Kick-off: jet-shaped toy quadcopter

Our toy customers want a beginner's quadcopter that looks like a twin-tail fighter on the shelf and in the air. It sells as a gift for older children, who fly it in the living room or in the garden on a calm, dry day. Plan for 200,000 a year.

What it has to do:
- Fit our gift tray: at most 285 mm long, 210 mm wide and 70 mm high.
- Weigh no more than 60 g ready to fly. It carries no payload.
- Hover for 0.08 h, just under five minutes, on a 3.7 V supply at 12 W.
- Give full thrust of at least 1.4 times its weight at 3.7 V, so that a beginner can catch a sinking aircraft.
- Bump sideways into a wall without the blades touching it, and survive a 1.5 m drop onto a hard floor.
- Stop every rotor within 0.5 s if one is blocked.
- Let one battery charge while another flies. The child changes it by hand, without tools. The charging lead in the box ends in a micro-USB plug.
- Be visible from below at dusk.
- Let a parent replace a propeller or a worn motor with no more than a small screwdriver.

It must obey the one-hand 2.4 GHz remote that we already pack.

We are a toy maker with our own moulding shop. Our moulds open in one straight line, and we have no side cores. The aircraft is put together by hand by people with a day's training, so look-alike parts must be told apart at a glance, and a wrong connection must do no damage.

Please come back with a layout, the reasons behind it, and a plain statement of any target that isn't met or still needs a test.

**Design reasoning**

**What 50 grams asks of four rotors**

I aim at 50 g, which leaves room under the 60 g limit. Each rotor then carries 12.5 g, or 0.123 N, in hover. Full thrust of 1.4 times the weight means 17.5 g each.

The other cases are rougher: a sideways bump, a blocked blade, and a 1.5 m drop, which brings 0.05 × 9.81 × 1.5 = 0.74 J. These shape the structure more than flight does.

**Fitting four round holes into a fighter**

The rotors turn in holes through the wing, so the aircraft keeps its outline and the wing guards the blades. The holes are 47 mm across and the propellers 44 mm, which leaves 1.5 mm round the tips.

An X layout is the usual choice. The electronics need a housing 30.4 mm wide, and it must not block the holes. In an X the side spacing would have to be about 78 mm. With the pairs 50 mm apart and centred on the housing, the front holes would break through the swept leading edge.

A plus fits. The wing rotors stand at x = ±41 mm, the others at y = +51 and −47 mm. Between opposite holes there remain 35 mm across and 51 mm along, and the 30.4 × 49.4 mm housing sits there. The battery hangs under it, near the middle of the four rotors.

**A body that can hit the wall**

A moulded plastic shell would take sharp detail. But the plan area without the holes is about 150 cm², so one 0.8 mm ABS skin already weighs 150 × 0.08 × 1.05 = 13 g, and it cracks at the edges.

I choose steam-moulded polypropylene bead foam. At 50 g/L the body and fins together come to about 5.4 g. The wing is 5 mm thick, and the blade tips turn within that thickness. The mould parts along the wing's edge, and the through holes widen both ways from there. The cockpit is cored from below to take weight out of the nose. The fins are separate, because they lean 16° and would complicate the body's mould. They are glued into V-shaped sockets.

**Direct drive, and what the motor has to spare**

A gear pays when it turns a larger, slower propeller. Here the hole fixes the diameter, so a gear would add parts and mass for little gain. Each propeller sits straight on a 7 × 16 mm coreless motor of 2.6 g.

Hover needs an estimated 0.5 mN·m at 21,000 rpm, or 1.1 W at the shaft. The motor is rated at 0.7 mN·m and stalls at 2.4. Its constant is 3.7 V over 52,000 rpm, or 0.68 mN·m/A, so the 1.7 A limit still gives 1.15 mN·m. Full thrust of 20 g needs about 0.5 × 20/12.5 = 0.8 mN·m. That is above the rating, so it is for short climbs only. The motor's own bushes carry the rotor.

The propellers are polypropylene, which bends in a knock. The hub's blind bore bottoms on the shaft's tip and sets the height. One or two pips on blade and arm show which hand belongs where.

**One frame for motors, board and battery**

Motors can't be held in the foam: the cans lie wholly below the 5 mm wing. Separate motor pods would add four joints to align. So one ABS moulding forms the housing, four arms and four pods.

The arms are channels 4.3 mm wide, open below for the motor leads. At 23 g of thrust the root sees 0.23 N × 26 mm = 6 N·mm. With a section modulus of about 32 mm³, that is 0.2 MPa. Handling, wires and drops set the size.

Each motor is pushed in from below until it meets three claws, which take the thrust. Four legs snap under its rim with 0.45 mm barbs. A soft TPE cap holds the legs closed and serves as a landing foot.

The foam is clamped between the frame's deck and an ABS strip on the back, with two screws into posts. Four ribs, 4 mm high, key it against turning.

**A battery that slides home**

A hatch would need a hinge and a loose lead. Instead, the pack lifts into a bay in the belly cover and slides forward 6 mm onto a fixed plug. Four hooks carry it, and a sprung tongue clicks into its lid. The plug's flange sits in the cover, so the solder joints take little push or pull.

The pack holds a 300 mAh cell, a charger board and a micro-USB socket, so it charges away from the aircraft. Case and lid are ABS, welded together.

**Straight-opening moulds**

At 200,000 a year every solid plastic piece is injection moulded. Windows in the cover let the core reach the hooks' upper faces. The motor sockets are formed from above and below. Notches open at a rim. The light covers are clear polycarbonate, the boards etched and reflowed FR4, and the pressure sensor's foam pad die cut.

**Wires, plugs and wrong connections**

Outside the pack, the leads run below the foam or in a groove in its underside. The motors have two-pole plugs and the lights three-pole ones. A light's plug is 4.4 mm wide and can't enter the 3.2 mm opening of a motor's socket. A motor's plug in a light's socket closes no circuit, because the middle pole is empty.

The motors, cell, connectors, switch, lights, pressure sensor and 17 screws are bought. All the screws are 1.4 mm.

**Assembly and repair**

Motors, sensor pad and board go into the frame from below, then the motor plugs and feet. The body and strip follow from above. Next come the lights, switch knob and belly cover, then fins, nozzle and propellers. The pack is last.

A propeller pulls off by hand. For a motor, a parent takes out the pack, pulls off that propeller, removes the belly cover with its four screws and one foot, unplugs the leads and spreads the legs.

**Check against the brief**

- Size: met, at about 255 × 186 × 60 mm in the 285 × 210 × 70 mm tray.
- Mass: met on the estimate of 50 g against 60 g: 20 g of bought parts without screws, 5.4 g of foam and about 24 g for the rest. It depends on the light foam charge.
- Hover: 3.1 A for the motors and 0.15 A for logic and lights make 12 W. Over 0.08 h that takes 0.26 Ah of 0.30 Ah. To be tested.
- Thrust: estimated at 20 g a rotor at 3.7 V, so 80/50 = 1.6. To be tested.
- Wall contact: the tips lie 1.5 mm inside the holes, but a hard bump can press the foam closer. To be tested. Fingers can still enter from above or below. Grilles would push hover past its 12 W, so this hazard stays open. Before release, a dummy finger put into the blades at full throttle must come out uncut, or the blades need blunter edges. A warning against reaching in is to be printed in white on the body's flat tail, outside each fin, before assembly; it isn't in the model yet.
- Drop: to be tested. Only two screws and four ribs tie the body to the frame.
- Blocked rotor: to be tested. The controller cuts the power to all four after 0.3 s at the trip current. A blocked motor would draw 3.7 V/1 Ω = 3.7 A at full throttle and less in proportion below, so a fixed trip at 1.7 A would miss it below about half. The trip current is therefore 1.7 A times the throttle, about half of what a blocked motor would draw. Hover needs 1.5 + 0.7 = 2.2 V, or 0.6 of full throttle; there a free motor draws 0.7 A against a trip current of 1.0 A. At full throttle it draws 6.2/4 = 1.55 A against 1.7 A, and more on a full cell, which could stop all four in a climb. Before release the trip must rise to about 2.5 A times the throttle that the 1.7 A limit leaves; a blocked motor draws about 3.7 A times that. Free rotors that only coast may take longer than the 0.2 s that remain, so a second MOSFET on each motor shorts it as a brake. Such a brake weakens as they slow, so their stopping time is still to be tested.
- Battery change and charging: the pack comes out without tools and charges by itself. To fly meanwhile, the child needs a second pack, so the box holds two. Lifting the tongue takes about 9 N, which on its 55° flank means 13 N of pull before friction. That may be stiff for a child and is to be tested. Each change also strains the tongue's root by 3 × 1 × 0.8/(2 × 8.5²) = 1.7%, too much for ABS flexed often, so the tongue must be longer.
- Dusk: five lights face down. To be tested. In one colour, nose and tail would be hard to tell apart, so the tail light is red and the others are blue.
- Repair: to be tested. The propeller's press fit must hold 0.23 N of thrust and still pull off by hand, and spreading a motor's four legs at once is awkward. The switch knob also comes loose when the cover is off.
- Remote: the board has a 2.4 GHz radio. Pairing is to be tested, once we have the remote's protocol from you.
- Straight moulds: met but for the 0.2 mm beads on the legs and in the feet, which have to spring out of the mould. If they tear in the first trial, they must be lower.
- Look-alike parts: met for the motors, by lead colour. To be tested for the propellers, whose pips are only 0.8 mm across and 0.2 mm high; if that fails, one hand needs another colour. Met for the screws: the board's are 4 mm long and the others 5 mm, which is hard to see, so the board's are brass plated and the others nickel or black.
- Wrong connections: met for the plugs. The pack can't go in backwards, as its 23 mm grip won't pass the hooks, 20.4 mm apart. Not met for the cell's soldered leads: swapped, they could destroy the boards, which need reverse-polarity protection. The lights share one plug. With the resistors on the board, a nose or tail light in a wing light's socket would get (4.2 − 2.9)/39 = 33 mA against its 20 mA. So each light carries its own, 39 Ω in a wing light and 82 Ω in the others, and draws the same current from any light's socket. The motors' plugs are alike too, and a swap would upset the first flight. Each socket faces its own arm, and the leads are 52 mm long at nose and tail and 47 mm at the wings. Once laid in their arm, they reach 14 and 8 mm into the housing, while the nearest other motor's socket is 23 and 16 mm away.

One more weak spot: the pack hangs only 1 mm above a flat floor, so it will touch on carpet and strike the floor in a flat drop. The feet must be taller; the tray has 10 mm to spare.

design.py (build123d, millimetres) builds the pieces and their assembly, and ends with product, the parts list, where each made piece names the folder of its shop programs. Its other words: bodies: what moves as one, the first standing still; joins: how the copies of a body hold; joints: a tree, each at 0 in the pose drawn; holds_by: the pair that keeps a setting, or hand, or load; stops: copies that meet at the end of a range; followers: pushed along until they touch; cables: drawn only; order: each copy with the way it comes from, and how far; show: about six seconds of the product at work; limbs: a latch, tab or flap that bends as part of its piece; yearly: how many are made in a year; spec: the ratings, loads, sizes and flows of such a product; drives: what moves each axis; balances: it walks, flies, swims or balances. Part 1 of 2:

FILE: design.py
"""Jet-shaped foam toy quadcopter: four direct-drive rotors in a plus, y toward the nose."""

import math
from functools import cache

from build123d import *


# ---------------------------------------------------------------- layout
NOSE_Y, TAIL_Y, WING_X = 51, -47, 41
# rotor: x, y, heading of its arm toward the middle, blade angle, hand (1: anticlockwise from above)
ROTORS = {
    "nose": (0, NOSE_Y, 270, 106, 1),
    "right": (WING_X, 0, 180, 151, -1),
    "tail": (0, TAIL_Y, 90, 99, 1),
    "left": (-WING_X, 0, 0, 15, -1),
}
HUBS = [rotor[:2] for rotor in ROTORS.values()]
SIDES = (1, -1)
DRAFT, FINE_DRAFT = 1, 0.6
WALL = 1
LOW = (Align.CENTER, Align.CENTER, Align.MIN)
HIGH = (Align.CENTER, Align.CENTER, Align.MAX)

# self-tapping pan-head screws, 1.4 mm
SCREW_D, SCREW_HEAD_D, SCREW_HEAD_H = 1.4, 2.7, 1.16
SCREW_LONG, SCREW_SHORT = 5, 4
PILOT_D, PC_PILOT_D, CLEAR_D, BOSS_D = 1.1, 1.2, 1.6, 3.2

# ---------------------------------------------------------------- foam body
WING_TOP, BODY_PARTING = 26, 23
WING_UNDER = 21
FOAM_DRAFT, EDGE_R = 3, 1.4
SQUEEZE = 0.3  # the strip and the collars sink so far into the foam
DUCT_D, DUCT_DRAFT = 47, 1
# right half of the plan: x, y, corner radius
PLAN = [(9, 100, 0), (28, 79, 3), (30.3, 48.5, 2), (93, -5.5, 4), (93, -31, 4), (82.5, -40.5, 4), (37.3, -54.2, 1), (62, -75.5, 4),
        (62, -93.5, 3), (40.5, -100.7, 3), (16.3, -79.8, 2), (15.8, -75, 0.4), (9, -80.2, 2), (4, -76, 0)]
NOSE_ROWS = [(66, 12.6), (82, 12.5), (98, 12), (113, 10.8), (127, 9.3), (138, 7.4), (146, 5.3), (151, 3.4), (153.8, 1.8), (155, 0.6)]  # y, half width
NOSE_SQUASH, NOSE_SECTIONS = 0.78, 20
CANOPY_BASE = 26.5
CANOPY_ROWS = [(68, 11, 36), (78, 10.6, 38), (88, 10.2, 39.6), (98, 9.9, 40.2), (108, 9.4, 39), (116, 8.5, 36.4), (122, 6.8, 33), (127, 3.6, 28.6)]  # y, half width, crown
BACK_BASE = 25
BACK_ROWS = [(-74, 13, 27), (-50, 24, 28), (-24, 25, 29), (0, 26.5, 30.3), (26, 29, 31.6), (50, 28, 32.2), (72, 26, 31), (90, 13, 27.5)]  # y, half width, crown
BELLY_PLAN = [(8, 96), (24.5, 78), (23, 58)]  # intake trunks, underside
BELLY_Z, BELLY_SLOPE = 11.5, 24
HOLLOW_PLAN, HOLLOW_TOP, HOLLOW_R = [(3.6, 121), (6.2, 80)], 29, 3  # the cockpit is cored out from below
FAIRING_Y, FAIRING_END, FAIRING_R = -64, -78.3, 7
SPIGOT_D, SPIGOT_L = 8.4, 2.5  # carries the nozzle
NOZZLE_D, NOZZLE_L, NOZZLE_WEB = 11.2, 5.5, 1.2

# moulded relief, right half
WIDE_LINE, FINE_LINE = 0.7, 0.45  # depths of 90 degree grooves
WING_LINES = [
    [(37.4, 34), (87.6, -10.2), (87.6, -28.3), (80, -35.3), (36, -48.6)],
    [(87.6, -16.8), (80, -23.3), (36, -36.2)],
    [(80, -23.3), (80, -35.3)],
    [(80, -29.3), (53.5, -37.2)],
    [(53.5, -31.1), (53.5, -43.3)],
    [(38.6, 37.3), (34, 25.5), (29, 20)],
    [(35, 28), (42, 21.5)],
    [(37, -58), (58.8, -77), (58.8, -91.2), (41.2, -97), (19.5, -78.2), (19.5, -73)],
]
BACK_LINES = [
    [(29, 45), (29, 18)],
    [(20.5, 41), (20.5, 8)],
    [(20.5, -8), (20.5, -38)],
    [(4.7, 29), (4.7, -25)],
    [(4.7, 18.2), (20.5, 18.2)],
    [(4.7, 16.6), (20.5, 16.6)],
    [(4.7, -3), (19, -3)],
    [(0.15, -20.8), (4.7, -20.8)],
    [(9, 30), (20.5, 30)],
    [(11.5, 31.6), (20.5, 31.6)],
    [(23.4, 38.6), (20.5, 41)],
    [(6.4, 20), (16.6, 20), (16.6, 27.6), (6.4, 27.6), (6.4, 20)],
    [(22.5, 51), (26.3, 48), (26.3, 39)],
    [(13.6, 91.5), (13.6, 68)],
    [(26.3, 70), (23, 70), (17, 76.5), (13.6, 76.5)],
    [(24.2, 80), (24.2, 76), (20.6, 72.6)],
    [(17, 76.5), (17, 82), (20, 84)],
    [(23, 70), (22, 66), (22, 57)],
    [(63, 1.5), (67.3, 1.5), (67.3, -1.5), (63, -1.5)],
    [(8, -69), (8, -75), (9.6, -76.5), (15.5, -72), (15.5, -63)],
]
NOSE_LINES = [
    [(0, 135.5), (2.8, 139), (5.3, 136)],
    [(0, 133.8), (2.6, 131.2), (0, 128.6)],
    [(0, 127.6), (5.4, 127.6)],
    [(5.6, 134.6), (6.4, 126)],
    [(0, 122.4), (3.6, 121.4), (6.4, 118), (7.9, 110), (8.5, 99), (8.6, 87)],
    [(0, 86), (8.6, 87)],
    [(0, 81), (3.2, 77.3), (8.6, 75.5)],
]
GRILLE = [(8.7, 25.6, 270), (11.5, 25.6, 270), (14.3, 25.6, 270), (10, 22.2, 90), (13, 22.2, 90)]  # triangles: x, y, heading
GRILLE_R = 1.2
# marks of the mould's steam vents
DOT_D, ROSETTE_R, CLUSTER_R = 0.8, 1.4, 0.9
ROSETTES = [(32.6, 39.8), (71.3, -8), (81, -13.3), (63.5, -22), (41, -72), (52.5, -80.5), (12, 6.5), (11.5, -16)]
CLUSTERS = [(49, 28.6), (68, 12), (83, -0.8), (25, 27), (20.6, 78)]
DOTS = [(90.3, -14), (90.3, -25), (85.6, -33.6), (77.5, -38.8), (69, -41.3), (59.5, -44.3), (49, -47.5), (84, -25.5), (56, -34.2), (56, -39.6), (43, -40.5), (18.6, 23.5),
        (78, -27), (78, -32.5), (67, -35.8), (63, 14.6), (51, 24.6), (35.6, 24.3)]
CANOPY_CLUSTERS = [(0, 144.5), (0, 107.5), (0, 91.5)]

# fins
FIN_X, FIN_Y, FIN_LEAN = 29.5, -51, 16
FIN_T, FIN_ROOT, FIN_H = 4.5, 50, 34
FIN_TOP = (13.5, -8.5)  # front and rear corner, from the middle of the root
TENON_H, TENON_TAPER, GLUE = 3, FIN_LEAN + 1, 0.05  # wedge root
FIN_BORDER = 2.8
RUDDER_LINE = [(0, FIN_H - FIN_BORDER), (0, 7), (-18.5, 7)]
FIN_CLUSTERS = [(5, 18), (11, 6), (-6.5, 21), (-11, 4)]
FIN_DOTS = [(20.6, 7), (17.6, 15.7), (14.6, 24.4), (-12, 23), (-16.2, 14.6)]
PLINTH_W, PLINTH_L, PLINTH_TOP = 10, 56, 27.5

# spine strip
SPINE_W, SPINE_L, SPINE_T, SPINE_Y = 6, 43.5, 1.2, 3.3
SPINE_Z, SPINE_SLOPE = 29.8, 3  # underside at its middle; it rises toward the nose
SPINE_SCREWS = (21, -14)
SPINE_BORE_D, SPINE_BORE_H, SPINE_BOSS_D = 3.1, 1.3, 5  # bosses under the strip

# screws through the foam, and the light covers that they hold
WING_SCREW_R, WING_SCREW_ANGLES = 30, (-90, 0, 90)
NOSE_SCREWS = [(s * 26, 35.5) for s in SIDES]
FOAM_SCREWS = [(s * (WING_X + WING_SCREW_R * math.cos(math.radians(a))), WING_SCREW_R * math.sin(math.radians(a))) for s in SIDES for a in WING_SCREW_ANGLES]
FOAM_SCREWS += NOSE_SCREWS
COLLAR_D, COLLAR_T, COLLAR_Z = 5, 1, 24.8
COLLAR_BORE = SCREW_D - 0.05  # keeps the collar captive on its screw's thread
LENS_W, LENS_H, LENS_WALL, LENS_GROOVE, EAR_D = 4.3, 2.8, 1.05, 2.2, 5.4  # light covers
LENS_R, LENS_ARC = 26.3, 200
NOSE_LENS_FRONT, NOSE_GROOVE_FRONT, NOSE_LENS_REAR = 6, -2.9, -8.4  # from its screw
PEG_Y, PEG_D, PEG_H = 4.5, 1.6, 1.6
LIGHT_W, LIGHT_H, LIGHT_ARC, NOSE_LIGHT_L, TAIL_LIGHT_L = 2, 1.6, 175, 5, 16  # LEDs in silicone
NOSE_LIGHT_Y, TAIL_LIGHT_Y = -5.7, -71.4
TAIL_WAY_R, TAIL_WAY_W, TAIL_WAY_H, TAIL_WAY_ARC = 26.6, 1.3, 1.1, (120, 250)  # groove for the tail light's leads

# ---------------------------------------------------------------- drives
MOTOR_D, MOTOR_L, MOTOR_FACE = 7, 16, 20  # 716 coreless motor
MOTOR_NOSE_D, MOTOR_CAP_DEPTH = 2.5, 0.4
SHAFT_D, SHAFT_OUT = 0.8, 6.5
PROP_D, PROP_Z = 44, 21.6
HUB_D, HUB_H, HUB_BORE, HUB_GRIP = 3.8, 6, 0.85, 0.7  # three flats in the bore grip the shaft
HUB_DEPTH = MOTOR_FACE + SHAFT_OUT - PROP_Z  # the blind bore bottoms on the shaft's tip
DIMPLE_D, DIMPLE_H = 1.2, 0.3
BLADE_Z, BLADE_CAMBER, BLADE_SPAN, BLADE_SECTIONS = 3, 0.5, 5, 14
BLADE_T, BLADE_EDGE = 0.95, 0.25  # between its thin edges a blade is as thick as the mould needs to fill
AEROFOIL = [(0, 0), (0.07, 0.7), (0.35, 1), (0.7, 0.88), (0.88, 0.55), (1, 0)]  # shares of the chord and of the thickness
BLADE_ROOT_ANGLE, BLADE_TWIST = 31.5, 0.88  # degrees at the axis, and less for each mm of radius
BLADE_ROWS = [(1, 1.4, -1.4), (5, 2.6, -2.3), (10, 3.7, -3.4), (14, 3.9, -3.8), (18, 3.4, -3.4), (20.8, 2.1, -2.1), (PROP_D / 2, 0.5, -0.5)]  # radius, leading and trailing edge
PIPS = {1: 1, -1: 2}  # by hand: so many pips on a blade's root and on its arm tell which propeller goes where
PIP_D, PIP_H, PIP_PITCH, BLADE_PIP_R, ARM_PIP_X = 0.8, 0.2, 1.4, 3.6, 12

# ---------------------------------------------------------------- cross frame
TUB_W, TUB_L, TUB_Y, TUB_R, TUB_WALL = 30.4, 49.4, 2, 4, 1.2  # centre housing
RIM_Z, DECK_UNDER = 12.5, WING_UNDER - TUB_WALL
DECK_WINDOWS, WINDOW_SIZE = [(7.5, 8.2), (7.5, -16.2)], (8, 7.5, 2.5)
KEY_T, KEY_H, KEY_FROM, KEY_PLAY = 1.1, 4, (10, 9), 0.05  # ribs round the deck's corners key the foam against turning
POST_FLARE = 0.8  # at the root of the spine's posts
ARM_W, ARM_GROOVE, ARM_ROOF, ARM_ROOT_Z, ARM_END_Z, ARM_FALL = 4.3, 2, (1.5, 3.5), WING_UNDER, 18.5, 20  # the roof thickens toward the pod
# two tabs at each arm's root sit in the belly cover, which ties the arms together below as the deck does above
TAB_W, TAB_T, TAB_H, TAB_PITCH, TAB_PLAY, TAB_EDGE = 3.2, 1.7, 0.95, 5.4, 0.1, 1.5
POD_D, POD_BOTTOM, POD_TOP, POD_SADDLE, FINGER_ROOT = 9.6, 1, 19.6, 2.4, 15
SOCKET_D, SOCKET_DRAFT = 6.96, 0.6  # the bore has this size under the claws, and the lands have it at the barbs, so the can is centred at both ends
LEG_COUNT, LEG_ROOT, LEG_DRAFT = 4, 11, 0.9  # slits part the pod into legs, and let the wash reach the can
GRIP_ARC = 30  # of the land on each leg
BARB_D, BARB_TOP, BARB_LAND = 6.1, MOTOR_FACE - MOTOR_L - 0.05, 0.4  # the legs snap in under the can's rim
CLAW_W, CLAW_IN, CLAW_OUT, CLAW_ANGLES = 2.6, 2.4, 5.1, (90, 180, 270)
FOOT_D, FOOT_H, FOOT_BORE = 11.2, 5, 9
BEAD_Z, BEAD_W, BEAD_H = 2.4, 1.6, 0.2  # round the legs; it keeps the foot on
COVER_SCREWS = [(s * 16.4, y) for s in SIDES for y in (19, -16.5)]
WING_LEAD_Y, NOSE_LEAD_Y, TAIL_NOTCH_X, LEAD_NOTCH_W, LEAD_NOTCH_H = 6.3, 11.7, -8, 2.6, 3.8  # ways for the light leads

# ---------------------------------------------------------------- flight board
BOARD_W, BOARD_L, BOARD_T, BOARD_Y, BOARD_Z, BOARD_CORNER = 24, 44, 0.8, 3, 16.5, 2
BOARD_TOP = BOARD_Z + BOARD_T
BOARD_SCREWS = [(-8.5, 21), (8.5, -9), (9.5, 19)]
# Pico-EZmate sockets under the board, whose plugs are pressed in from below: x, y, heading of the leads
SOCKET_X, SOCKET_REAR, WING_SOCKET_Y, NOSE_SOCKET_Y = 8, -9.5, 6, 12.4
MOTOR_SOCKETS = {"nose": (-1.2, 19.5, 90), "right": (SOCKET_X, 0, 0), "tail": (1.8, SOCKET_REAR, 270), "left": (-SOCKET_X, 0, 180)}
LIGHT_SOCKETS = {**{(where, s): (s * SOCKET_X, y, 90 - 90 * s) for where, y in (("wing", WING_SOCKET_Y), ("nose", NOSE_SOCKET_Y)) for s in SIDES},
                 ("tail", 0): (-4.1, SOCKET_REAR, 270)}
LEAD_SOCKETS = [*MOTOR_SOCKETS.values(), *LIGHT_SOCKETS.values()]
# a light's plug is too wide for a motor's socket; its middle pole is empty, so a motor's plug closes no circuit in a light's socket
MOTOR_POLES, LIGHT_POLES = 2, 3
HEADER_L, HEADER_H, HEADER_SIDE = 4.5, 1.4, 1.5  # Molex 78171; the side stands so far beyond the outer pole
HEADER_MOUTH, HEADER_WALL, HEADER_FLOOR = 2.5, 0.5, 0.25
MATED_H, LEAD_PITCH, LEAD_DROP = 1.55, 1.2, 0.95
SENSOR_AT, SENSOR_SIZE = (4.5, 16.5), (2.5, 2, 0.95)  # BMP280
PAD_SIZE, PAD_R, PAD_SEAT = (6, 6, 2), 1, DECK_UNDER - 0.2  # the sensor squeezes its pad by a third
SWITCH_Y, SWITCH_SIZE, SWITCH_TRAVEL, OVERTRAVEL = -8.5, (2.6, 6.7, 1.4), 1.5, 0.3  # slide switch on the PCM12 pattern
LEVER_W, LEVER_H, LEVER_OUT = 1.3, 0.8, 2
SWITCH_X = -BOARD_W / 2 + 0.6
SLIDER_L, SLIDER_H, SLIDER_T, KNOB_W, KNOB_H, KNOB_OUT = 8, 4.8, 1.6, 3.2, 3.7, 2.9  # switch knob
PLUG_X, PLUG_W, PLUG_T = 4.5, 5.6, 3  # two-pole battery plug, 2.54 mm pitch
FLANGE_W, FLANGE_T, FLANGE_H, FLANGE_PLAY = 8, 1.7, 7, 0.03  # its flange slides into the belly cover, which takes the push and the pull
PIN_D, PIN_L, PIN_PITCH, PIN_Z = 1, 4.5, 2.54, 8.2

# ---------------------------------------------------------------- belly cover and battery pack
COVER_Z = RIM_Z - WALL  # belly cover
RIM_FLARE = (WING_UNDER - RIM_Z) * math.tan(math.radians(DRAFT))
PACK_W, PACK_L, PACK_TOP, PACK_TRAVEL = 23, 43, 11.3, 6
CASE_W, CASE_BOTTOM, CASE_TOP, CASE_WALL = 20, 1.5, PACK_TOP - WALL, 1.05
GRIP_L, RIB_COUNT, RIB_PITCH, RIB_H = 8.5, 6, 2.4, 0.5
BAY_W, BAY_WALL, BAY_BOTTOM, BAY_REAR = 23.5, 1.2, 5.5, -11  # bay, hooks and detent
BAY_FRONT = PACK_L / 2 + PLUG_T + FLANGE_PLAY
BAY_LEAD_IN, LID_LEAD_IN = 0.7, 0.4
HOOK_YS, HOOK_L, HOOK_IN, HOOK_TOP = (10, -8), 3.6, CASE_W / 2 + 0.2, CASE_TOP - 0.1
TONGUE_ROOT, TONGUE_L, TONGUE_W = -5, 10.3, 14
DETENT_Y, DETENT_W, DETENT_FLAT, DETENT_H = -13.5, 3.6, 0.3, 1
DETENT_FLANKS = (40, 55)  # the rear one lets the pack in, the front one holds it
DETENT_PRELOAD = 0.2  # the tongue stays lifted so far, and presses the pack against its stop
VENT_W, VENT_L, VENT_PITCH = 1.2, 5, (2.6, 6.5)
SCOOPS, SCOOP_H = [(-1, 17, 3.2), (1, 10, 1.3)], 0.15  # in the lid's ends: which end, width, depth; shallow so that the lid fills
CELL_SIZE, CELL_HEAD, CELL_Y = (17, 27, 7), (15.5, 4, 2.4), -0.65  # 701730 pouch cell, with its protection board in the head
CELL_Z = CASE_BOTTOM + CASE_WALL
JACK_SIZE, JACK_FLANGE, JACK_TAIL = (5.6, 5.5, 4), (7.8, 1), 1.6  # the pack's socket
CHARGER_W, CHARGER_L, CHARGER_Z, CHARGER_CORNER = 20, 5.8, 6.4, 0.5  # charger board in the grip
CHARGER_REAR, CHARGER_TOP = CASE_WALL + 0.1 - PACK_L / 2, CHARGER_Z + BOARD_T
CHARGE_PADS = [(x, CHARGER_REAR + 1.4) for x in (5.2, 6.8, 8.4)]  # minus, plus, thermistor
LEDGE_W, LEDGE_T = 0.8, 0.9
LAMP_AT, LAMP_HOLE_D = (7, -16.4), 1.2  # the charge lamp shows through the lid
# USB 2.0 micro-B receptacle: 6.9 x 1.85 inside, for the 6.85 x 1.8 plug
USB_SIZE, USB_MOUTH, USB_CUT, USB_TONGUE, USB_OVERHANG = (7.5, 5, 2.45), (6.9, 1.85), 0.75, (4.5, 0.6), 0.7
USB_Y = CHARGER_REAR - USB_OVERHANG


# ================================================================ shared sketches and solids
def both_sides(points):
    """A closed outline from its right half, given from front to rear."""
    return [*((-x, y) for x, y, *_ in points), *((x, y) for x, y, *_ in reversed(points))]


def mirrored(points):
    return [(s * x, y) for s in SIDES for x, y in points]


def paired(paths):
    return [[(s * x, y) for x, y in path] for s in SIDES for path in paths]


def grooves(paths, depth, height, step=100):
    """V-grooves along the paths, which follow a surface of that height in straight runs."""
    section = Face(Wire.make_polygon([(0, 0, -depth), (0, depth + 0.6, 0.6), (0, -depth - 0.6, 0.6)]))
    runs = []
    for a, b in (map(Vector, pair) for path in paths for pair in zip(path, path[1:])):
        way, count = (b - a).normalized(), math.ceil((b - a).length / step)
        points = [a - way * 0.15 + (b - a + way * 0.3) * (k / count) for k in range(count + 1)]
        points = [p + Vector(0, 0, height(p.X, p.Y)) for p in points]
        runs += [Solid.extrude(Plane(p, x_dir=way).location * section, q - p) for p, q in zip(points, points[1:])]
    return runs


def dimples(places, height):
    return [Pos(x, y, height(x, y)) * Solid.make_cone(0, DOT_D / 2 + 0.2, DOT_D / 2 + 0.2, Plane((0, 0, -DOT_D / 2))) for x, y in places]


def rings(places, radius, count):
    return [(x + radius * math.cos(turn), y + radius * math.sin(turn)) for x, y in places for turn in (math.tau * (k + 0.5) / count for k in range(count))]


def drafted(plan, z0, z1, angle):
    """The plan at z0, drawn to z1 with walls that lean in by the angle (out, if that is negative)."""
    neutral = Plane((0, 0, z0), z_dir=(0, 0, z1 - z0))
    blocks = [Solid.extrude(Pos(0, 0, z0) * face, (0, 0, z1 - z0)) for face in plan.faces()]
    return Part([block.draft([face for face in block.faces() if abs(face.normal_at().Z) < 0.5], neutral, angle) for block in blocks])


def cone(d, z0, z1, draft):
    """Round, d across at z0, narrowing toward z1 by the draft (widening if that is negative)."""
    far = d / 2 - abs(z1 - z0) * math.tan(math.radians(draft))
    return Solid.make_cone(d / 2, far, abs(z1 - z0), Plane((0, 0, z0), z_dir=(0, 0, z1 - z0)))


def pilot(depth):
    """A self-tapping screw's hole, down from z = 0, with its lead-in."""
    return cone(PILOT_D + 0.05, 0, -depth, FINE_DRAFT) + cone(SCREW_D, 0, -0.4, 30)


def foam_hole(d, draft):
    """A hole through the body that opens both ways from the parting."""
    return cone(d, BODY_PARTING, 45, -draft) + cone(d, BODY_PARTING, 5, -draft)


def rotor_place(name, z=0):
    """At a rotor's axis, with x along its arm toward the middle."""
    x, y, heading, *_ = ROTORS[name]
    return Location((x, y, z), (0, 0, heading))


def socket_place(x, y, heading):
    """On the board's underside, with z downward and x along the leads."""
    return Location((x, y, BOARD_Z), (0, 0, heading)) * Rot(180, 0, 0)


def pips(hand, first, height):
    """The marks of that hand, in a row along x on a surface of that height."""
    places = [first + k * PIP_PITCH for k in range(PIPS[hand])]
    return [Pos(x, 0, height(x) + PIP_H) * cone(PIP_D - PIP_H, 0, -2 * PIP_H, -25) for x in places]


def deck_keys(play=0):
    """Ribs on the four corners of the deck; with play, their grooves in the foam."""
    with BuildSketch() as plan:
        with Locations((0, TUB_Y)):
            for inset, mode in ((0.1 - play, Mode.ADD), (0.1 + KEY_T + play, Mode.SUBTRACT)):
                RectangleRounded(TUB_W - 2 * inset, TUB_L - 2 * inset, TUB_R - inset, mode=mode)
        Rectangle(2 * (KEY_FROM[0] - play), 2 * TUB_L, mode=Mode.SUBTRACT)
        Rectangle(2 * TUB_W, 2 * (KEY_FROM[1] - play), mode=Mode.SUBTRACT)
    return drafted(plan.sketch, WING_UNDER - play, WING_UNDER + KEY_H + 4 * play, DRAFT)


def fin_place(side):
    return Location((side * FIN_X, FIN_Y, PLINTH_TOP), (0, side * FIN_LEAN, 0))


SPINE_PLANE = Plane(Location((0, SPINE_Y, SPINE_Z), (SPINE_SLOPE, 0, 0)))


def spine_seat(y):
    """Height of the face that a spine screw's head bears on."""
    return SPINE_Z + (y - SPINE_Y) * math.tan(math.radians(SPINE_SLOPE)) + SPINE_T - SPINE_BORE_H


# ================================================================ foam pieces
def wing_slab():
    with BuildPart() as slab:
        with BuildSketch(mode=Mode.PRIVATE) as plan:
            Polygon(*both_sides(PLAN), align=None)
            for x, y, r in PLAN:
                if r:
                    fillet([v for v in plan.vertices() if math.dist((abs(v.X), v.Y), (x, y)) < 0.01], r)
        add(drafted(plan.sketch, BODY_PARTING, WING_TOP, FOAM_DRAFT))
        add(drafted(plan.sketch, BODY_PARTING, WING_UNDER, FOAM_DRAFT))
        levels = slab.edges().group_by(Axis.Z)
        fillet(levels[0] + levels[-1], EDGE_R)
    return slab.part


def back():
    """The arched back, which rises from the tail toward the cockpit."""
    with BuildPart() as arch:
        for y, half, crown in BACK_ROWS:
            with BuildSketch(Plane.XZ.offset(-y)):
                with BuildLine():
                    Bezier((half, BACK_BASE), (0, 2 * crown - BACK_BASE), (-half, BACK_BASE))
                    Line((-half, BACK_BASE), (half, BACK_BASE))
                make_face()
        loft()
    return arch.part


def relief(skins):
    """Panel lines, the two grilles and the vent marks, on the wing or whichever of the skins is highest."""
    tops = [skin.faces().sort_by(SortBy.AREA)[-1] for skin in skins]

    def height(x, y):
        return max([WING_TOP, *(point.Z for top in tops for point, _ in top.find_intersection_points(Axis((x, y, 0), (0, 0, 1))))])

    with BuildSketch() as triangle:
        RegularPolygon(GRILLE_R + 0.5, 3)
    pit = drafted(triangle.sketch, 0.3, -FINE_LINE, 40)
    dots = mirrored(ROSETTES + DOTS + rings(ROSETTES, ROSETTE_R, 6) + rings(CLUSTERS, CLUSTER_R, 4)) + rings(CANOPY_CLUSTERS, CLUSTER_R, 4)
    return [*grooves(paired(WING_LINES), WIDE_LINE, lambda x, y: WING_TOP), *grooves(paired(BACK_LINES), FINE_LINE, height, 7),
            *grooves(paired(NOSE_LINES), FINE_LINE, height, 2.5), *dimples(dots, height),
            *(Location((s * x, y, height(x, y)), (0, 0, heading)) * pit for s in SIDES for x, y, heading in GRILLE)]


def nose():
    flank = Edge.make_spline([Vector(*row) for row in NOSE_ROWS])
    with BuildPart() as ogive:
        for y, half, _ in (flank @ (1 - (1 - k / NOSE_SECTIONS) ** 1.25) for k in range(NOSE_SECTIONS + 1)):
            with BuildSketch(Plane((0, y, BODY_PARTING), x_dir=(0, 0, -1), z_dir=(0, 1, 0))):
                with BuildLine():
                    turns = [math.radians(a) for a in range(0, 360, 30)]
                    Spline(*[(NOSE_SQUASH * half * math.cos(t), half * math.sin(t)) for t in turns], periodic=True)
                make_face()
        loft()
    return ogive.part


def canopy():
    with BuildPart() as bubble:
        for y, half, crown in CANOPY_ROWS:
            with BuildSketch(Plane.XZ.offset(-y)):
                with BuildLine():
                    high = crown - CANOPY_BASE
                    arch = [(half * math.cos(math.radians(a)), CANOPY_BASE + high * math.sin(math.radians(a))) for a in range(0, 181, 30)]
                    Spline(*arch, tangents=((-0.1, 1), (-0.1, -1)))
                    Line(arch[-1], arch[0])
                make_face()
        loft()
    return bubble.part


def belly():
    with BuildSketch() as plan:
        Polygon(*both_sides(BELLY_PLAN), align=None)
    with BuildPart() as trunks:
        add(drafted(plan.sketch, WING_UNDER + 1.5, BELLY_Z, BELLY_SLOPE))
        fillet(trunks.edges().filter_by_position(Axis.Z, BELLY_Z, WING_UNDER), 2.5)
    return trunks.part


def plinth():
    with BuildSketch() as plan:
        RectangleRounded(PLINTH_W + 1, PLINTH_L + 1, 3.5)
    return drafted(plan.sketch, WING_TOP - 1, PLINTH_TOP, 25)


def tail_fairing():
    """The round fairing behind the tail duct, with the nozzle's spigot, and a ledge for the tail light."""
    with BuildPart() as fairing:
        with BuildSketch(Plane((0, 0, BODY_PARTING), x_dir=(0, 0, -1), z_dir=(1, 0, 0))):
            Polygon((0, FAIRING_Y), (0, FAIRING_END - SPIGOT_L - 0.2), (SPIGOT_D / 2, FAIRING_END - SPIGOT_L), (SPIGOT_D / 2, FAIRING_END),
                    (NOZZLE_D / 2, FAIRING_END), (FAIRING_R - 0.4, FAIRING_END + 1.2), (FAIRING_R + 0.3, FAIRING_Y), align=None)
        revolve(axis=Axis((0, 0, BODY_PARTING), (0, 1, 0)))
        with BuildSketch(mode=Mode.PRIVATE) as ledge, Locations((0, TAIL_LIGHT_Y - LIGHT_W / 2 - 0.1)):
            Rectangle(3 * FAIRING_R, 2 * FAIRING_R, align=(Align.CENTER, Align.MIN))
        add(drafted(ledge.sketch, WING_UNDER + 0.5, WING_UNDER - FAIRING_R, -FOAM_DRAFT), mode=Mode.SUBTRACT)
    return fairing.part


def fin_socket():
    """The V that a fin's root is glued in; its inner wall stands a degree off upright."""
    with BuildPart() as socket:
        for z in (-TENON_H - GLUE, 1.5):
            with BuildSketch(Plane.XY.offset(z)):
                Rectangle(FIN_T + 2 * GLUE + 2 * z * math.tan(math.radians(TENON_TAPER)), FIN_ROOT + 0.2 + 0.2 * z)
        loft()
    return socket.part


def tail_way():
    with BuildPart() as way:
        with BuildSketch(Plane.XZ.rotated((0, 0, TAIL_WAY_ARC[0]))), Locations((TAIL_WAY_R, WING_UNDER + TAIL_WAY_H)):
            Trapezoid(TAIL_WAY_W + 0.2, 2 * TAIL_WAY_H, 90 - FOAM_DRAFT, align=(Align.CENTER, Align.MAX))
        revolve(axis=Axis.Z, revolution_arc=TAIL_WAY_ARC[1] - TAIL_WAY_ARC[0])
    return way.part


def cockpit_hollow():
    with BuildSketch() as plan:
        Polygon(*both_sides(HOLLOW_PLAN), align=None)
        fillet(plan.vertices(), HOLLOW_R)
    with BuildPart() as hollow:
        add(drafted(plan.sketch, HOLLOW_TOP, BELLY_Z - 1, -FOAM_DRAFT))
        fillet(hollow.edges().group_by(Axis.Z)[-1], HOLLOW_R - 0.5)
    return hollow.part


def body_holes():
    """Ducts, fin sockets, the strip's bed, the cockpit's hollow, grooves for the keys and the tail light, and holes for posts, bosses, collars and pegs."""
    with BuildSketch() as bed:
        Rectangle(SPINE_W + 0.4, SPINE_L + 0.4)
    holes = [SPINE_PLANE.location * drafted(bed.sketch, SQUEEZE, 3, -5), *(fin_place(s) * fin_socket() for s in SIDES), Pos(0, TAIL_Y) * tail_way()]
    holes += [cockpit_hollow(), *deck_keys(KEY_PLAY).solids()]
    holes += [Pos(0, y) * cone(BOSS_D + 2 * POST_FLARE + 1.4, WING_UNDER - 0.4, WING_UNDER + POST_FLARE + 0.3, 45) for y in SPINE_SCREWS]
    holes += [Pos(at) * foam_hole(DUCT_D, DUCT_DRAFT) for at in HUBS]
    holes += [Pos(0, y) * (foam_hole(BOSS_D + 0.45, DRAFT) + cone(SPINE_BOSS_D + 0.2, spine_seat(y) - WALL - 0.2, 35, -FOAM_DRAFT)) for y in SPINE_SCREWS]
    holes += [Pos(at) * (foam_hole(BOSS_D + 0.25, DRAFT) + cone(COLLAR_D + 0.2, COLLAR_Z + SQUEEZE, 32, -FOAM_DRAFT)) for at in FOAM_SCREWS]
    holes += [Pos(x, y + PEG_Y) * cone(PEG_D + 0.3, WING_UNDER - 1, WING_UNDER + PEG_H + 0.3, DRAFT) for x, y in NOSE_SCREWS]
    return holes


@cache
def make_body():
    skins = [back(), nose(), canopy()]
    with BuildPart() as body:
        add([wing_slab(), *skins, belly(), tail_fairing(), *(Pos(s * FIN_X, FIN_Y) * plinth() for s in SIDES)])
        add(body_holes(), mode=Mode.SUBTRACT)
        add(relief(skins), mode=Mode.SUBTRACT)
    return body.part


@cache
def make_fin():
    """Flat and alike on both faces, so that one mould serves both sides. The root's middle is the origin."""
    half = FIN_ROOT / 2
    with BuildPart() as fin:
        with BuildSketch(Plane.YZ) as outline:
            Polygon((half - 0.4, -TENON_H), (half, 0.5), (FIN_TOP[0], FIN_H), (FIN_TOP[1], FIN_H), (-half, 0.5), (0.4 - half, -TENON_H), align=None)
            fillet(outline.vertices().group_by(Axis.Y)[-1], 4)
        extrude(amount=FIN_T / 2, both=True, taper=FOAM_DRAFT)
        cheeks = fin.faces().filter_by(Axis.X)
        fillet([edge for cheek in cheeks for edge in cheek.edges() if edge.center().Z > 1 - TENON_H], 1)
        with BuildSketch(Plane.XZ):
            inset = (TENON_H + 1) * math.tan(math.radians(TENON_TAPER))
            Polygon((FIN_T / 2 - inset, -TENON_H - 1), (FIN_T / 2 + inset, -TENON_H - 1), (FIN_T / 2 + inset, TENON_H + 1), align=None)
            mirror(about=Plane.YZ)
        extrude(amount=FIN_ROOT, both=True, mode=Mode.SUBTRACT)
        border = [(half - 1.4 * FIN_BORDER, 2.5), (FIN_TOP[0] - 0.8 * FIN_BORDER, FIN_H - FIN_BORDER), (FIN_TOP[1] + 0.7 * FIN_BORDER, FIN_H - FIN_BORDER), (1.5 * FIN_BORDER - half, 2.5)]
        cheek = lambda y, z: FIN_T / 2
        marks = grooves([border], WIDE_LINE - 0.1, cheek) + grooves([RUDDER_LINE], FINE_LINE, cheek) + dimples(rings(FIN_CLUSTERS, CLUSTER_R, 4) + FIN_DOTS, cheek)
        marks = [Plane.YZ.location * mark for mark in marks]
        add([*marks, *(mark.mirror(Plane.YZ) for mark in marks)], mode=Mode.SUBTRACT)
    return fin.part


def make_nozzle():
    """A ring with a web across it; z runs rearward from the fairing."""
    bore, web = SPIGOT_D / 2 + GLUE, SPIGOT_L + 0.3
    with BuildPart() as nozzle:
        with BuildSketch(Plane.XZ):
            Polygon((bore + 0.03, 0), (NOZZLE_D / 2, 0), (NOZZLE_D / 2 - 0.15, NOZZLE_L - 1), (NOZZLE_D / 2 - 0.5, NOZZLE_L), (bore - 0.1, NOZZLE_L),
                    (bore - 0.5, web + NOZZLE_WEB), (0, web + NOZZLE_WEB), (0, web), (bore, web), align=None)
        revolve(axis=Axis.Z)
    return nozzle.part


def make_sensor_pad():
    with BuildPart() as pad:
        with BuildSketch():
            RectangleRounded(*PAD_SIZE[:2], PAD_R)
        extrude(amount=PAD_SIZE[2])
    return pad.part


# ================================================================ small mouldings on the foam
def make_spine_strip():
    with BuildPart() as strip:
        with BuildSketch(Plane.XY.offset(SPINE_Z - 3)), Locations((0, SPINE_Y)):
            RectangleRounded(SPINE_W, SPINE_L, 0.6)
        extrude(amount=8)
        split(bisect_by=SPINE_PLANE, keep=Keep.TOP)
        split(bisect_by=SPINE_PLANE.offset(SPINE_T), keep=Keep.BOTTOM)
        chamfer(strip.faces().sort_by(Axis.Z)[-1].edges(), 0.25)
        for y in SPINE_SCREWS:
            with Locations((0, y, spine_seat(y) - WALL)):
                Cylinder(SPINE_BOSS_D / 2, WALL + 0.7, align=LOW)
                Cylinder(CLEAR_D / 2, WALL, align=LOW, mode=Mode.SUBTRACT)
            with Locations((0, y, spine_seat(y))):
                Cylinder(SPINE_BORE_D / 2, 2 * SPINE_BORE_H, align=LOW, mode=Mode.SUBTRACT)
    return strip.part


def make_collar():
    with BuildPart() as collar:
        Cylinder(COLLAR_D / 2, COLLAR_T, align=LOW)
        fillet(collar.edges().group_by(Axis.Z)[-1], 0.3)
        with Locations((0, 0, COLLAR_T)):
            CounterSinkHole(COLLAR_BORE / 2, CLEAR_D / 2, counter_sink_angle=60)
    return collar.part


def lens_boss():
    """An ear under the wing and a boss through it, whose height limits how far the screw crushes the foam."""
    with BuildPart() as boss:
        Cylinder(EAR_D / 2, LENS_WALL, align=HIGH)
        add(cone(BOSS_D + 0.1, 0, COLLAR_Z - WING_UNDER, DRAFT))
        with Locations((0, 0, COLLAR_Z - WING_UNDER)):
            CounterSinkHole(PC_PILOT_D / 2, SCREW_D / 2 + 0.05, counter_sink_angle=60)
    return boss.part


def lens_groove():
    """The way for the light strip round a wing duct."""
    with BuildPart() as groove:
        with BuildSketch(Plane.XZ.rotated((0, 0, -LENS_ARC / 2 - 2))), Locations((LENS_R, 1)):
            Rectangle(LENS_GROOVE, LENS_H - LENS_WALL + 1, align=(Align.CENTER, Align.MAX))
        revolve(axis=Axis.Z, revolution_arc=LENS_ARC + 4)
    return groove.part


def make_wing_lens():
    """Clear channel round the outer half of a wing duct; z = 0 lies against the foam."""
    with BuildPart() as lens:
        with BuildSketch(Plane.XZ.rotated((0, 0, -LENS_ARC / 2))) as section:
            with Locations((LENS_R, 0)):
                Rectangle(LENS_W, LENS_H, align=(Align.CENTER, Align.MAX))
            fillet(section.vertices().group_by(Axis.Y)[0], 1)
        revolve(axis=Axis.Z, revolution_arc=LENS_ARC)
        with PolarLocations(WING_SCREW_R, len(WING_SCREW_ANGLES), WING_SCREW_ANGLES[0], 90 * len(WING_SCREW_ANGLES)):
            add(lens_boss())
        add(lens_groove(), mode=Mode.SUBTRACT)
    return lens.part


def nose_lens_groove():
    """The room for the light, open at the rear for its leads."""
    with BuildPart() as groove, Locations((0, NOSE_GROOVE_FRONT, 0)):
        Box(LENS_GROOVE, NOSE_GROOVE_FRONT - NOSE_LENS_REAR, LENS_H - LENS_WALL, align=(Align.CENTER, Align.MAX, Align.MAX))
    return groove.part


def make_nose_lens():
    """Short clear trough beside the nose duct, with its screw at the origin and a peg against turning."""
    top = COLLAR_Z - WING_UNDER
    with BuildPart() as lens:
        with BuildSketch() as plan, Locations((0, NOSE_LENS_FRONT)):
            Rectangle(LENS_W, NOSE_LENS_FRONT - NOSE_LENS_REAR, align=(Align.CENTER, Align.MAX))
            fillet(plan.vertices().group_by(Axis.Y)[-1], 1.5)
        extrude(amount=-LENS_H)
        fillet(lens.edges().group_by(Axis.Z)[0].sort_by(Axis.Y)[1:], 1)
        add(cone(BOSS_D + 0.1, 0, top, DRAFT))
        with Locations((0, 0, top)):
            CounterSinkHole(PC_PILOT_D / 2, SCREW_D / 2 + 0.05, SCREW_LONG, counter_sink_angle=60)
        with Locations((0, PEG_Y)):
            add(cone(PEG_D, 0, PEG_H, DRAFT))
        add(nose_lens_groove(), mode=Mode.SUBTRACT)
    return lens.part


# ================================================================ propellers
def blade_mean(r, y):
    """Height of a blade's twisted, cambered mean surface, y toward its leading edge."""
    return BLADE_Z + y * math.tan(math.radians(BLADE_ROOT_ANGLE - BLADE_TWIST * r)) - BLADE_CAMBER * (y / BLADE_SPAN) ** 2


def blade_thickness(r):
    return BLADE_EDGE + (BLADE_T - BLADE_EDGE) * math.sqrt(max(1 - (2 * r / PROP_D) ** 16, 0))


def blade(hand):
    """Aerofoil sections along the radius, which thin toward both edges and the tip."""
    outline = Edge.make_spline([Vector(*row) for row in BLADE_ROWS])
    with BuildPart() as wing:
        for r, front, rear in (outline @ (1 - (1 - k / BLADE_SECTIONS) ** 1.3) for k in range(BLADE_SECTIONS + 1)):
            stations = [(front + (rear - front) * along, BLADE_EDGE + (blade_thickness(r) - BLADE_EDGE) * share) for along, share in AEROFOIL]
            top, bottom = ([(hand * y, blade_mean(r, y) + s * thick / 2) for y, thick in stations] for s in SIDES)
            with BuildSketch(Plane.YZ.offset(r)):
                with BuildLine():
                    Spline(*top)
                    Line(top[-1], bottom[-1])
                    Spline(*bottom[::-1])
                    Line(bottom[0], top[0])
                make_face()
        loft()
        add(pips(hand, BLADE_PIP_R, lambda r: BLADE_Z + blade_thickness(r) / 2 - 0.1))
    return wing.part


def propeller(hand):
    with BuildPart() as prop:
        Cylinder(HUB_D / 2, BLADE_Z, align=LOW)
        add(cone(HUB_D, BLADE_Z, HUB_H, DRAFT))
        fillet(prop.edges().group_by(Axis.Z)[-1], 0.7)
        with PolarLocations(0, 2):
            add(blade(hand))
        with BuildSketch():
            Circle(HUB_BORE / 2)
            RegularPolygon(HUB_GRIP / 2, 3, major_radius=False, mode=Mode.INTERSECT)
        extrude(amount=HUB_DEPTH, mode=Mode.SUBTRACT)
        add([cone(DIMPLE_D, HUB_H, HUB_H - DIMPLE_H, 30), cone(1.1, 0, 0.5, 30)], mode=Mode.SUBTRACT)
    return prop.part


def make_propeller_a():
    return propeller(1)


def make_propeller_b():
    return propeller(-1)


# ================================================================ cross frame
def tub(inset):
    """The centre housing's outside, or a room that lies so far inside it."""
    with BuildSketch() as plan, Locations((0, TUB_Y)):
        RectangleRounded(TUB_W - 2 * inset, TUB_L - 2 * inset, TUB_R - inset)
    return drafted(plan.sketch, WING_UNDER - inset, RIM_Z, -DRAFT)


def arm_length(name):
    """From a rotor's axis to the outside of the housing."""
    x, y, *_ = ROTORS[name]
    return abs(x) - TUB_W / 2 if x else abs(y - TUB_Y) - TUB_L / 2


def arm_roots():
    """Where each arm's tabs stand on the rim, just outside the wall's inner face."""
    return [rotor_place(name) * Pos(arm_length(name) + TUB_WALL - RIM_FLARE - TAB_T / 2 - 0.1, 0) for name in ROTORS]


def root_pad():
    """Thickens the wall over a pair of tabs, and fades toward the deck."""
    with BuildSketch() as plan, Locations((0.5, 0)):
        Rectangle(TAB_T + 1.2, TAB_PITCH + TAB_W + 0.2)
    return drafted(plan.sketch, RIM_Z, DECK_UNDER, 4)


def tabs():
    with BuildPart() as pair:
        with Locations((0, 0, RIM_Z)), GridLocations(0, TAB_PITCH, 1, 2):
            Box(TAB_T, TAB_W, TAB_H, align=HIGH)
        chamfer(pair.edges().group_by(Axis.Z)[0], 0.25)
    return pair.part


def arm(name, width, drops, past):
    """An arm from its pod along x, arching up toward the housing; with drops, the groove under it."""
    end, root, tip = arm_length(name) + past, ARM_ROOT_Z - drops[0], ARM_END_Z - drops[1]
    with BuildPart() as beam:
        with BuildSketch(Plane.XZ):
            with BuildLine():
                TangentArc((ARM_FALL, root), (POD_D / 4, tip - 0.6), tangent=(-1, 0))
                Polyline((POD_D / 4, tip - 0.6), (POD_D / 4, RIM_Z), (end, RIM_Z), (end, root), (ARM_FALL, root))
            make_face()
        extrude(amount=width, both=True)
        with BuildSketch(mode=Mode.PRIVATE) as plan:
            Rectangle(3 * end, width)
        add(drafted(plan.sketch, RIM_Z, WING_UNDER, FINE_DRAFT), mode=Mode.INTERSECT)
    return beam.part


def leg_sectors(section):
    """That section, turned through the arc of a land on each leg."""
    with BuildPart() as sector:
        with BuildSketch(Plane.XZ.rotated((0, 0, 180 / LEG_COUNT - GRIP_ARC / 2))):
            Polygon(*section, align=None)
        revolve(axis=Axis.Z, revolution_arc=GRIP_ARC)
    return PolarLocations(0, LEG_COUNT) * sector.part


def land_room():
    """Inside the lands; it opens upward, between the claws."""
    top = SOCKET_D / 2 + (MOTOR_FACE - BARB_TOP) * math.tan(math.radians(SOCKET_DRAFT))
    return leg_sectors([(WALL, BARB_TOP), (SOCKET_D / 2, BARB_TOP), (top, MOTOR_FACE), (WALL, MOTOR_FACE)])


def motor_socket():
    """A bore that opens downward, less a land and a barb on each leg."""
    out, ramp = POD_D / 2, POD_BOTTOM + 0.3
    with BuildPart() as socket:
        add(cone(SOCKET_D, MOTOR_FACE, POD_BOTTOM, -SOCKET_DRAFT), rotation=(0, 0, 180 / LEG_COUNT))
        add(leg_sectors([(SOCKET_D / 2 + 0.25, ramp), (out, ramp), (out, MOTOR_FACE), (BARB_D / 2, MOTOR_FACE), (BARB_D / 2, BARB_TOP),
                         (BARB_D / 2 + 0.02, BARB_TOP - BARB_LAND)]), mode=Mode.SUBTRACT)
        add(land_room())
    return socket.part


def bead(d):
    """The low ring that holds a foot, on a round of that diameter."""
    with BuildPart() as ring:
        with BuildSketch(Plane.XZ), Locations((d / 2, BEAD_Z)):
            Polygon((-BEAD_H / 2, -BEAD_W / 2), (BEAD_H - 0.03, 0), (BEAD_H, BEAD_W / 3), (-BEAD_H / 2, BEAD_W / 2), align=None)
        revolve(axis=Axis.Z)
    return ring.part


def pod():
    """A sleeve on four legs, with a saddle for the arm, and three fingers whose claws take the motor's thrust."""
    with BuildPart() as sleeve:
        add(cone(POD_D, RIM_Z, POD_TOP, DRAFT))
        with BuildSketch(mode=Mode.PRIVATE) as relieved, Locations((POD_SADDLE, 0)):
            Rectangle(POD_D, 2 * POD_D, align=(Align.MAX, Align.CENTER))
        add(drafted(relieved.sketch, FINGER_ROOT, MOTOR_FACE, -DRAFT), mode=Mode.SUBTRACT)
        add(cone(POD_D, RIM_Z, POD_BOTTOM, LEG_DRAFT))
        add(bead(POD_D - 2 * (RIM_Z - BEAD_Z) * math.tan(math.radians(LEG_DRAFT))))
        with BuildSketch(mode=Mode.PRIVATE) as fingers, PolarLocations((CLAW_IN + CLAW_OUT) / 2, len(CLAW_ANGLES), CLAW_ANGLES[0], 90 * len(CLAW_ANGLES)):
            RectangleRounded(CLAW_OUT - CLAW_IN, CLAW_W, 0.5)
        add(drafted(fingers.sketch, RIM_Z, MOTOR_FACE + 1.1 * WALL, DRAFT))
        with BuildSketch(mode=Mode.PRIVATE) as slit, Locations((POD_D / 2, 0)):
            Rectangle(POD_D / 2, ARM_GROOVE)
        for k in range(LEG_COUNT):  # the first slit takes the leads up to the arm
            add(drafted(slit.sketch, LEG_ROOT if k else RIM_Z, POD_BOTTOM, -LEG_DRAFT), rotation=(0, 0, 360 * k / LEG_COUNT), mode=Mode.SUBTRACT)
    return sleeve.part


def arm_pips(name):
    beam = arm(name, ARM_W, (0, 0), 0)
    return pips(ROTORS[name][4], ARM_PIP_X, lambda x: max(point.Z for point, _ in beam.find_intersection_points(Axis((x, 0, 0), (0, 0, 1)))))

def wall_notches():
    """Open toward the cover: ways for the light leads, and the slot of the switch's knob."""
    with BuildSketch() as ways:
        with Locations(*mirrored([((TUB_W - TUB_WALL) / 2, y) for y in (WING_LEAD_Y, NOSE_LEAD_Y)])):
            Rectangle(2 * TUB_WALL, LEAD_NOTCH_W)
        with Locations((TAIL_NOTCH_X, TUB_Y - TUB_L / 2 + TUB_WALL / 2)):
            Rectangle(LEAD_NOTCH_W, 2 * TUB_WALL)
    with BuildSketch() as slot, Locations(((TUB_WALL - TUB_W) / 2, SWITCH_Y)):
        Rectangle(2 * TUB_WALL, KNOB_W + SWITCH_TRAVEL + 2 * OVERTRAVEL)
    return [drafted(ways.sketch, RIM_Z, RIM_Z + LEAD_NOTCH_H, 3), drafted(slot.sketch, RIM_Z, RIM_Z + KNOB_H + 0.3, FINE_DRAFT)]


@cache
def make_frame():
    with BuildPart() as frame:
        add(tub(0))
        with Locations(*COVER_SCREWS):
            add(cone(BOSS_D + 0.3, RIM_Z, WING_UNDER - 2, DRAFT))
        with Locations(*arm_roots()):
            add(root_pad())
        add(tub(TUB_WALL), mode=Mode.SUBTRACT)
        for name in ROTORS:
            with Locations(rotor_place(name)):
                add(pod())
                add(arm(name, ARM_W, (0, 0), WALL / 2))
                add(arm_pips(name))
                add(arm(name, ARM_GROOVE, ARM_ROOF, 1.5 * TUB_WALL), mode=Mode.SUBTRACT)
                add(motor_socket(), mode=Mode.SUBTRACT)
        add(wall_notches(), mode=Mode.SUBTRACT)
        with Locations(*arm_roots()):
            add(tabs())
        with BuildSketch(Plane.XY.offset(DECK_UNDER)), Locations(*mirrored(DECK_WINDOWS)):
            RectangleRounded(*WINDOW_SIZE)
        extrude(amount=TUB_WALL, mode=Mode.SUBTRACT)
        with BuildSketch(Plane.XY.offset(PAD_SEAT)), Locations(SENSOR_AT):
            RectangleRounded(*PAD_SIZE[:2], PAD_R)
        extrude(amount=DECK_UNDER - PAD_SEAT)
        add(deck_keys())
        for y in SPINE_SCREWS:
            top = spine_seat(y) - WALL
            with Locations((0, y)):
                add(cone(BOSS_D, top, WING_UNDER, -DRAFT))
                add(cone(BOSS_D + 2 * POST_FLARE, WING_UNDER, WING_UNDER + POST_FLARE, 45))
            with Locations((0, y, top)):
                add(pilot(SCREW_LONG), mode=Mode.SUBTRACT)
        with Locations(*BOARD_SCREWS):
            add(cone(BOSS_D, BOARD_TOP, DECK_UNDER, -DRAFT))
        with Locations(*[Location((x, y, BOARD_TOP), (180, 0, 0)) for x, y in BOARD_SCREWS]):
            add(pilot(WING_UNDER - BOARD_TOP), mode=Mode.SUBTRACT)
        with Locations(*[Location((x, y, RIM_Z), (180, 0, 0)) for x, y in COVER_SCREWS]):
            add(pilot(SCREW_LONG), mode=Mode.SUBTRACT)
    return frame.part


def make_foot():
    """Soft cap that closes a pod from below; it stretches over the bead, and keeps the legs closed under the motor."""
    with BuildPart() as foot:
        add(cone(FOOT_D, FOOT_H, 0, DRAFT))
        fillet(foot.edges().group_by(Axis.Z)[0], 1.2)
        add(cone(FOOT_BORE, POD_BOTTOM, FOOT_H, -FINE_DRAFT), mode=Mode.SUBTRACT)
        chamfer(foot.edges().group_by(Axis.Z)[-1].sort_by(SortBy.RADIUS)[0], 0.3)
        add(bead(FOOT_BORE), mode=Mode.SUBTRACT)
    return foot.part


# ================================================================ belly cover and switch slider
def hook_windows():
    """The mould reaches the upper side of the hooks through these."""
    with BuildPart() as windows:
        with Locations(*[(s * (HOOK_IN + BAY_W / 2 - 0.1) / 2, y, HOOK_TOP) for s in SIDES for y in HOOK_YS]):
            Box(BAY_W / 2 - HOOK_IN + 0.2, HOOK_L + 0.2, RIM_Z - HOOK_TOP, align=LOW)
    return windows.part


def detent_flanks(depth):
    """Where the detent's rear and front flank lie in y, so far below the cover."""
    return [DETENT_Y + s * (DETENT_FLAT / 2 + (DETENT_H - depth) / math.tan(math.radians(angle))) for s, angle in zip((-1, 1), DETENT_FLANKS)]


def plug_way():
    """The T that the battery plug and its flange slide down in, and the window that its pins pass."""
    with BuildSketch() as way, Locations((PLUG_X, BAY_FRONT)):
        Rectangle(PLUG_W + 0.4, PLUG_T + PIN_L + 0.4, align=(Align.CENTER, Align.MAX))
        Rectangle(FLANGE_W + 0.4, FLANGE_T + 2 * FLANGE_PLAY, align=(Align.CENTER, Align.MAX))
    return way.sketch


def hook():
    with BuildPart() as catch:
        Box(BAY_W / 2 + 0.4 - HOOK_IN, HOOK_L, 1.2, align=HIGH)
        chamfer(catch.edges().filter_by(Axis.X), 0.3)
    return catch.part


@cache
def make_belly_cover():
    with BuildPart() as cover:
        with BuildSketch(Plane.XY.offset(COVER_Z)):
            with Locations((0, TUB_Y)):
                RectangleRounded(TUB_W + 2 * RIM_FLARE, TUB_L + 2 * RIM_FLARE, TUB_R + RIM_FLARE)
            with Locations(*arm_roots()):
                RectangleRounded(TAB_T + 2 * TAB_EDGE, TAB_PITCH + TAB_W + 2 * TAB_EDGE, 1.5)
                with GridLocations(0, TAB_PITCH, 1, 2):
                    Rectangle(TAB_T + TAB_PLAY, TAB_W + 3 * TAB_PLAY, mode=Mode.SUBTRACT)
            with Locations(*COVER_SCREWS):
                Circle(BOSS_D / 2 + 0.4)
                Circle(CLEAR_D / 2, mode=Mode.SUBTRACT)
            with Locations((0, 6.4)), GridLocations(*VENT_PITCH, 6, 3):
                SlotOverall(VENT_L, VENT_W, rotation=90, mode=Mode.SUBTRACT)
            with Locations((0, TONGUE_ROOT)):  # the detent's tongue is cut free on three sides
                Rectangle(TONGUE_W + 2, TONGUE_L + 1, align=(Align.CENTER, Align.MAX), mode=Mode.SUBTRACT)
                Rectangle(TONGUE_W, TONGUE_L, align=(Align.CENTER, Align.MAX))
            add(plug_way(), mode=Mode.SUBTRACT)
        extrude(amount=WALL)
        with BuildSketch(mode=Mode.PRIVATE) as bay:
            with Locations((0, BAY_REAR)):
                Rectangle(BAY_W + 2 * BAY_WALL, BAY_FRONT + BAY_WALL - BAY_REAR, align=(Align.CENTER, Align.MIN))
                fillet(bay.vertices().group_by(Axis.Y)[-1], 2)
                Rectangle(BAY_W, BAY_FRONT - BAY_REAR, align=(Align.CENTER, Align.MIN), mode=Mode.SUBTRACT)
            with Locations((BAY_WALL - CASE_W / 2, PACK_L / 2)):  # stop of the pack
                Rectangle(BAY_WALL, PLUG_T + 0.5, align=(Align.CENTER, Align.MIN))
            with Locations((PLUG_X, PACK_L / 2)):  # cheeks behind the plug's flange, which stop the pack too
                Rectangle(FLANGE_W + 0.4 + 2 * WALL, PLUG_T + 0.5, align=(Align.CENTER, Align.MIN))
            add(plug_way(), mode=Mode.SUBTRACT)
        add(drafted(bay.sketch, COVER_Z, BAY_BOTTOM, FINE_DRAFT))
        with BuildSketch(Plane.XZ.offset(-BAY_REAR)), Locations((0, BAY_BOTTOM)):  # lead-in of the side walls
            Trapezoid(BAY_W + 2 * BAY_LEAD_IN, 2 * BAY_LEAD_IN, 55, align=(Align.CENTER, Align.MIN))
        extrude(amount=BAY_REAR - PACK_L / 2, mode=Mode.SUBTRACT)
        with Locations(*[(s * (HOOK_IN + BAY_W / 2 + 0.4) / 2, y, HOOK_TOP) for s in SIDES for y in HOOK_YS]):
            add(hook())
        add(hook_windows(), mode=Mode.SUBTRACT)
        with BuildSketch(Plane.YZ):
            Polygon(*((y, COVER_Z - DETENT_H) for y in detent_flanks(DETENT_H)), *((y, COVER_Z) for y in detent_flanks(0)[::-1]), align=None)
        extrude(amount=DETENT_W / 2, both=True)
    return cover.part


def slider_fork():
    """The slot that takes the switch's lever."""
    with BuildPart() as fork, Locations((0, SLIDER_H, 0)):
        Box(LEVER_W + 0.15, 2.4, SLIDER_T, align=(Align.CENTER, Align.MAX, Align.MIN))
    return fork.part


def make_slider():
    """Knob of the power switch; z points out through the housing's wall, y is up."""
    with BuildPart() as slider:
        with BuildSketch():
            Rectangle(SLIDER_L, SLIDER_H, align=(Align.CENTER, Align.MIN))
        extrude(amount=SLIDER_T)
        with BuildSketch(Plane.XY.offset(SLIDER_T)):
            Rectangle(KNOB_W, KNOB_H, align=(Align.CENTER, Align.MIN))
        extrude(amount=KNOB_OUT)
        chamfer(slider.edges().group_by(Axis.Z)[-1], 0.4)
        add(slider_fork(), mode=Mode.SUBTRACT)
    return slider.part


# ================================================================ battery pack
def case_plan(inset):
    grip = GRIP_L - PACK_L / 2
    with BuildSketch() as plan:
        Polygon(*both_sides([(CASE_W / 2, PACK_L / 2), (CASE_W / 2, grip + 1.8), (PACK_W / 2, grip), (PACK_W / 2, -PACK_L / 2)]), align=None)
        if inset:
            offset(amount=-inset, kind=Kind.INTERSECTION)
        ends = plan.vertices().group_by(Axis.Y)
        fillet(ends[0] + ends[-1], 1.5 - inset * 0.8)
    return plan.sketch


def case_room():
    with BuildPart() as room:
        add(drafted(case_plan(CASE_WALL), CASE_TOP, CELL_Z, FINE_DRAFT))
        with Locations((PLUG_X, PACK_L / 2 - CASE_WALL / 2, CASE_TOP)):  # the socket looks out here
            Box(JACK_SIZE[0] + 0.2, 2 * CASE_WALL, JACK_SIZE[2] + 0.2, align=HIGH)
        with Locations((0, (CASE_WALL - PACK_L) / 2, CASE_TOP)):  # and the USB socket here
            Box(USB_SIZE[0] + 0.2, 2 * CASE_WALL, CASE_TOP - CHARGER_TOP + 0.1, align=HIGH)
    return room.part
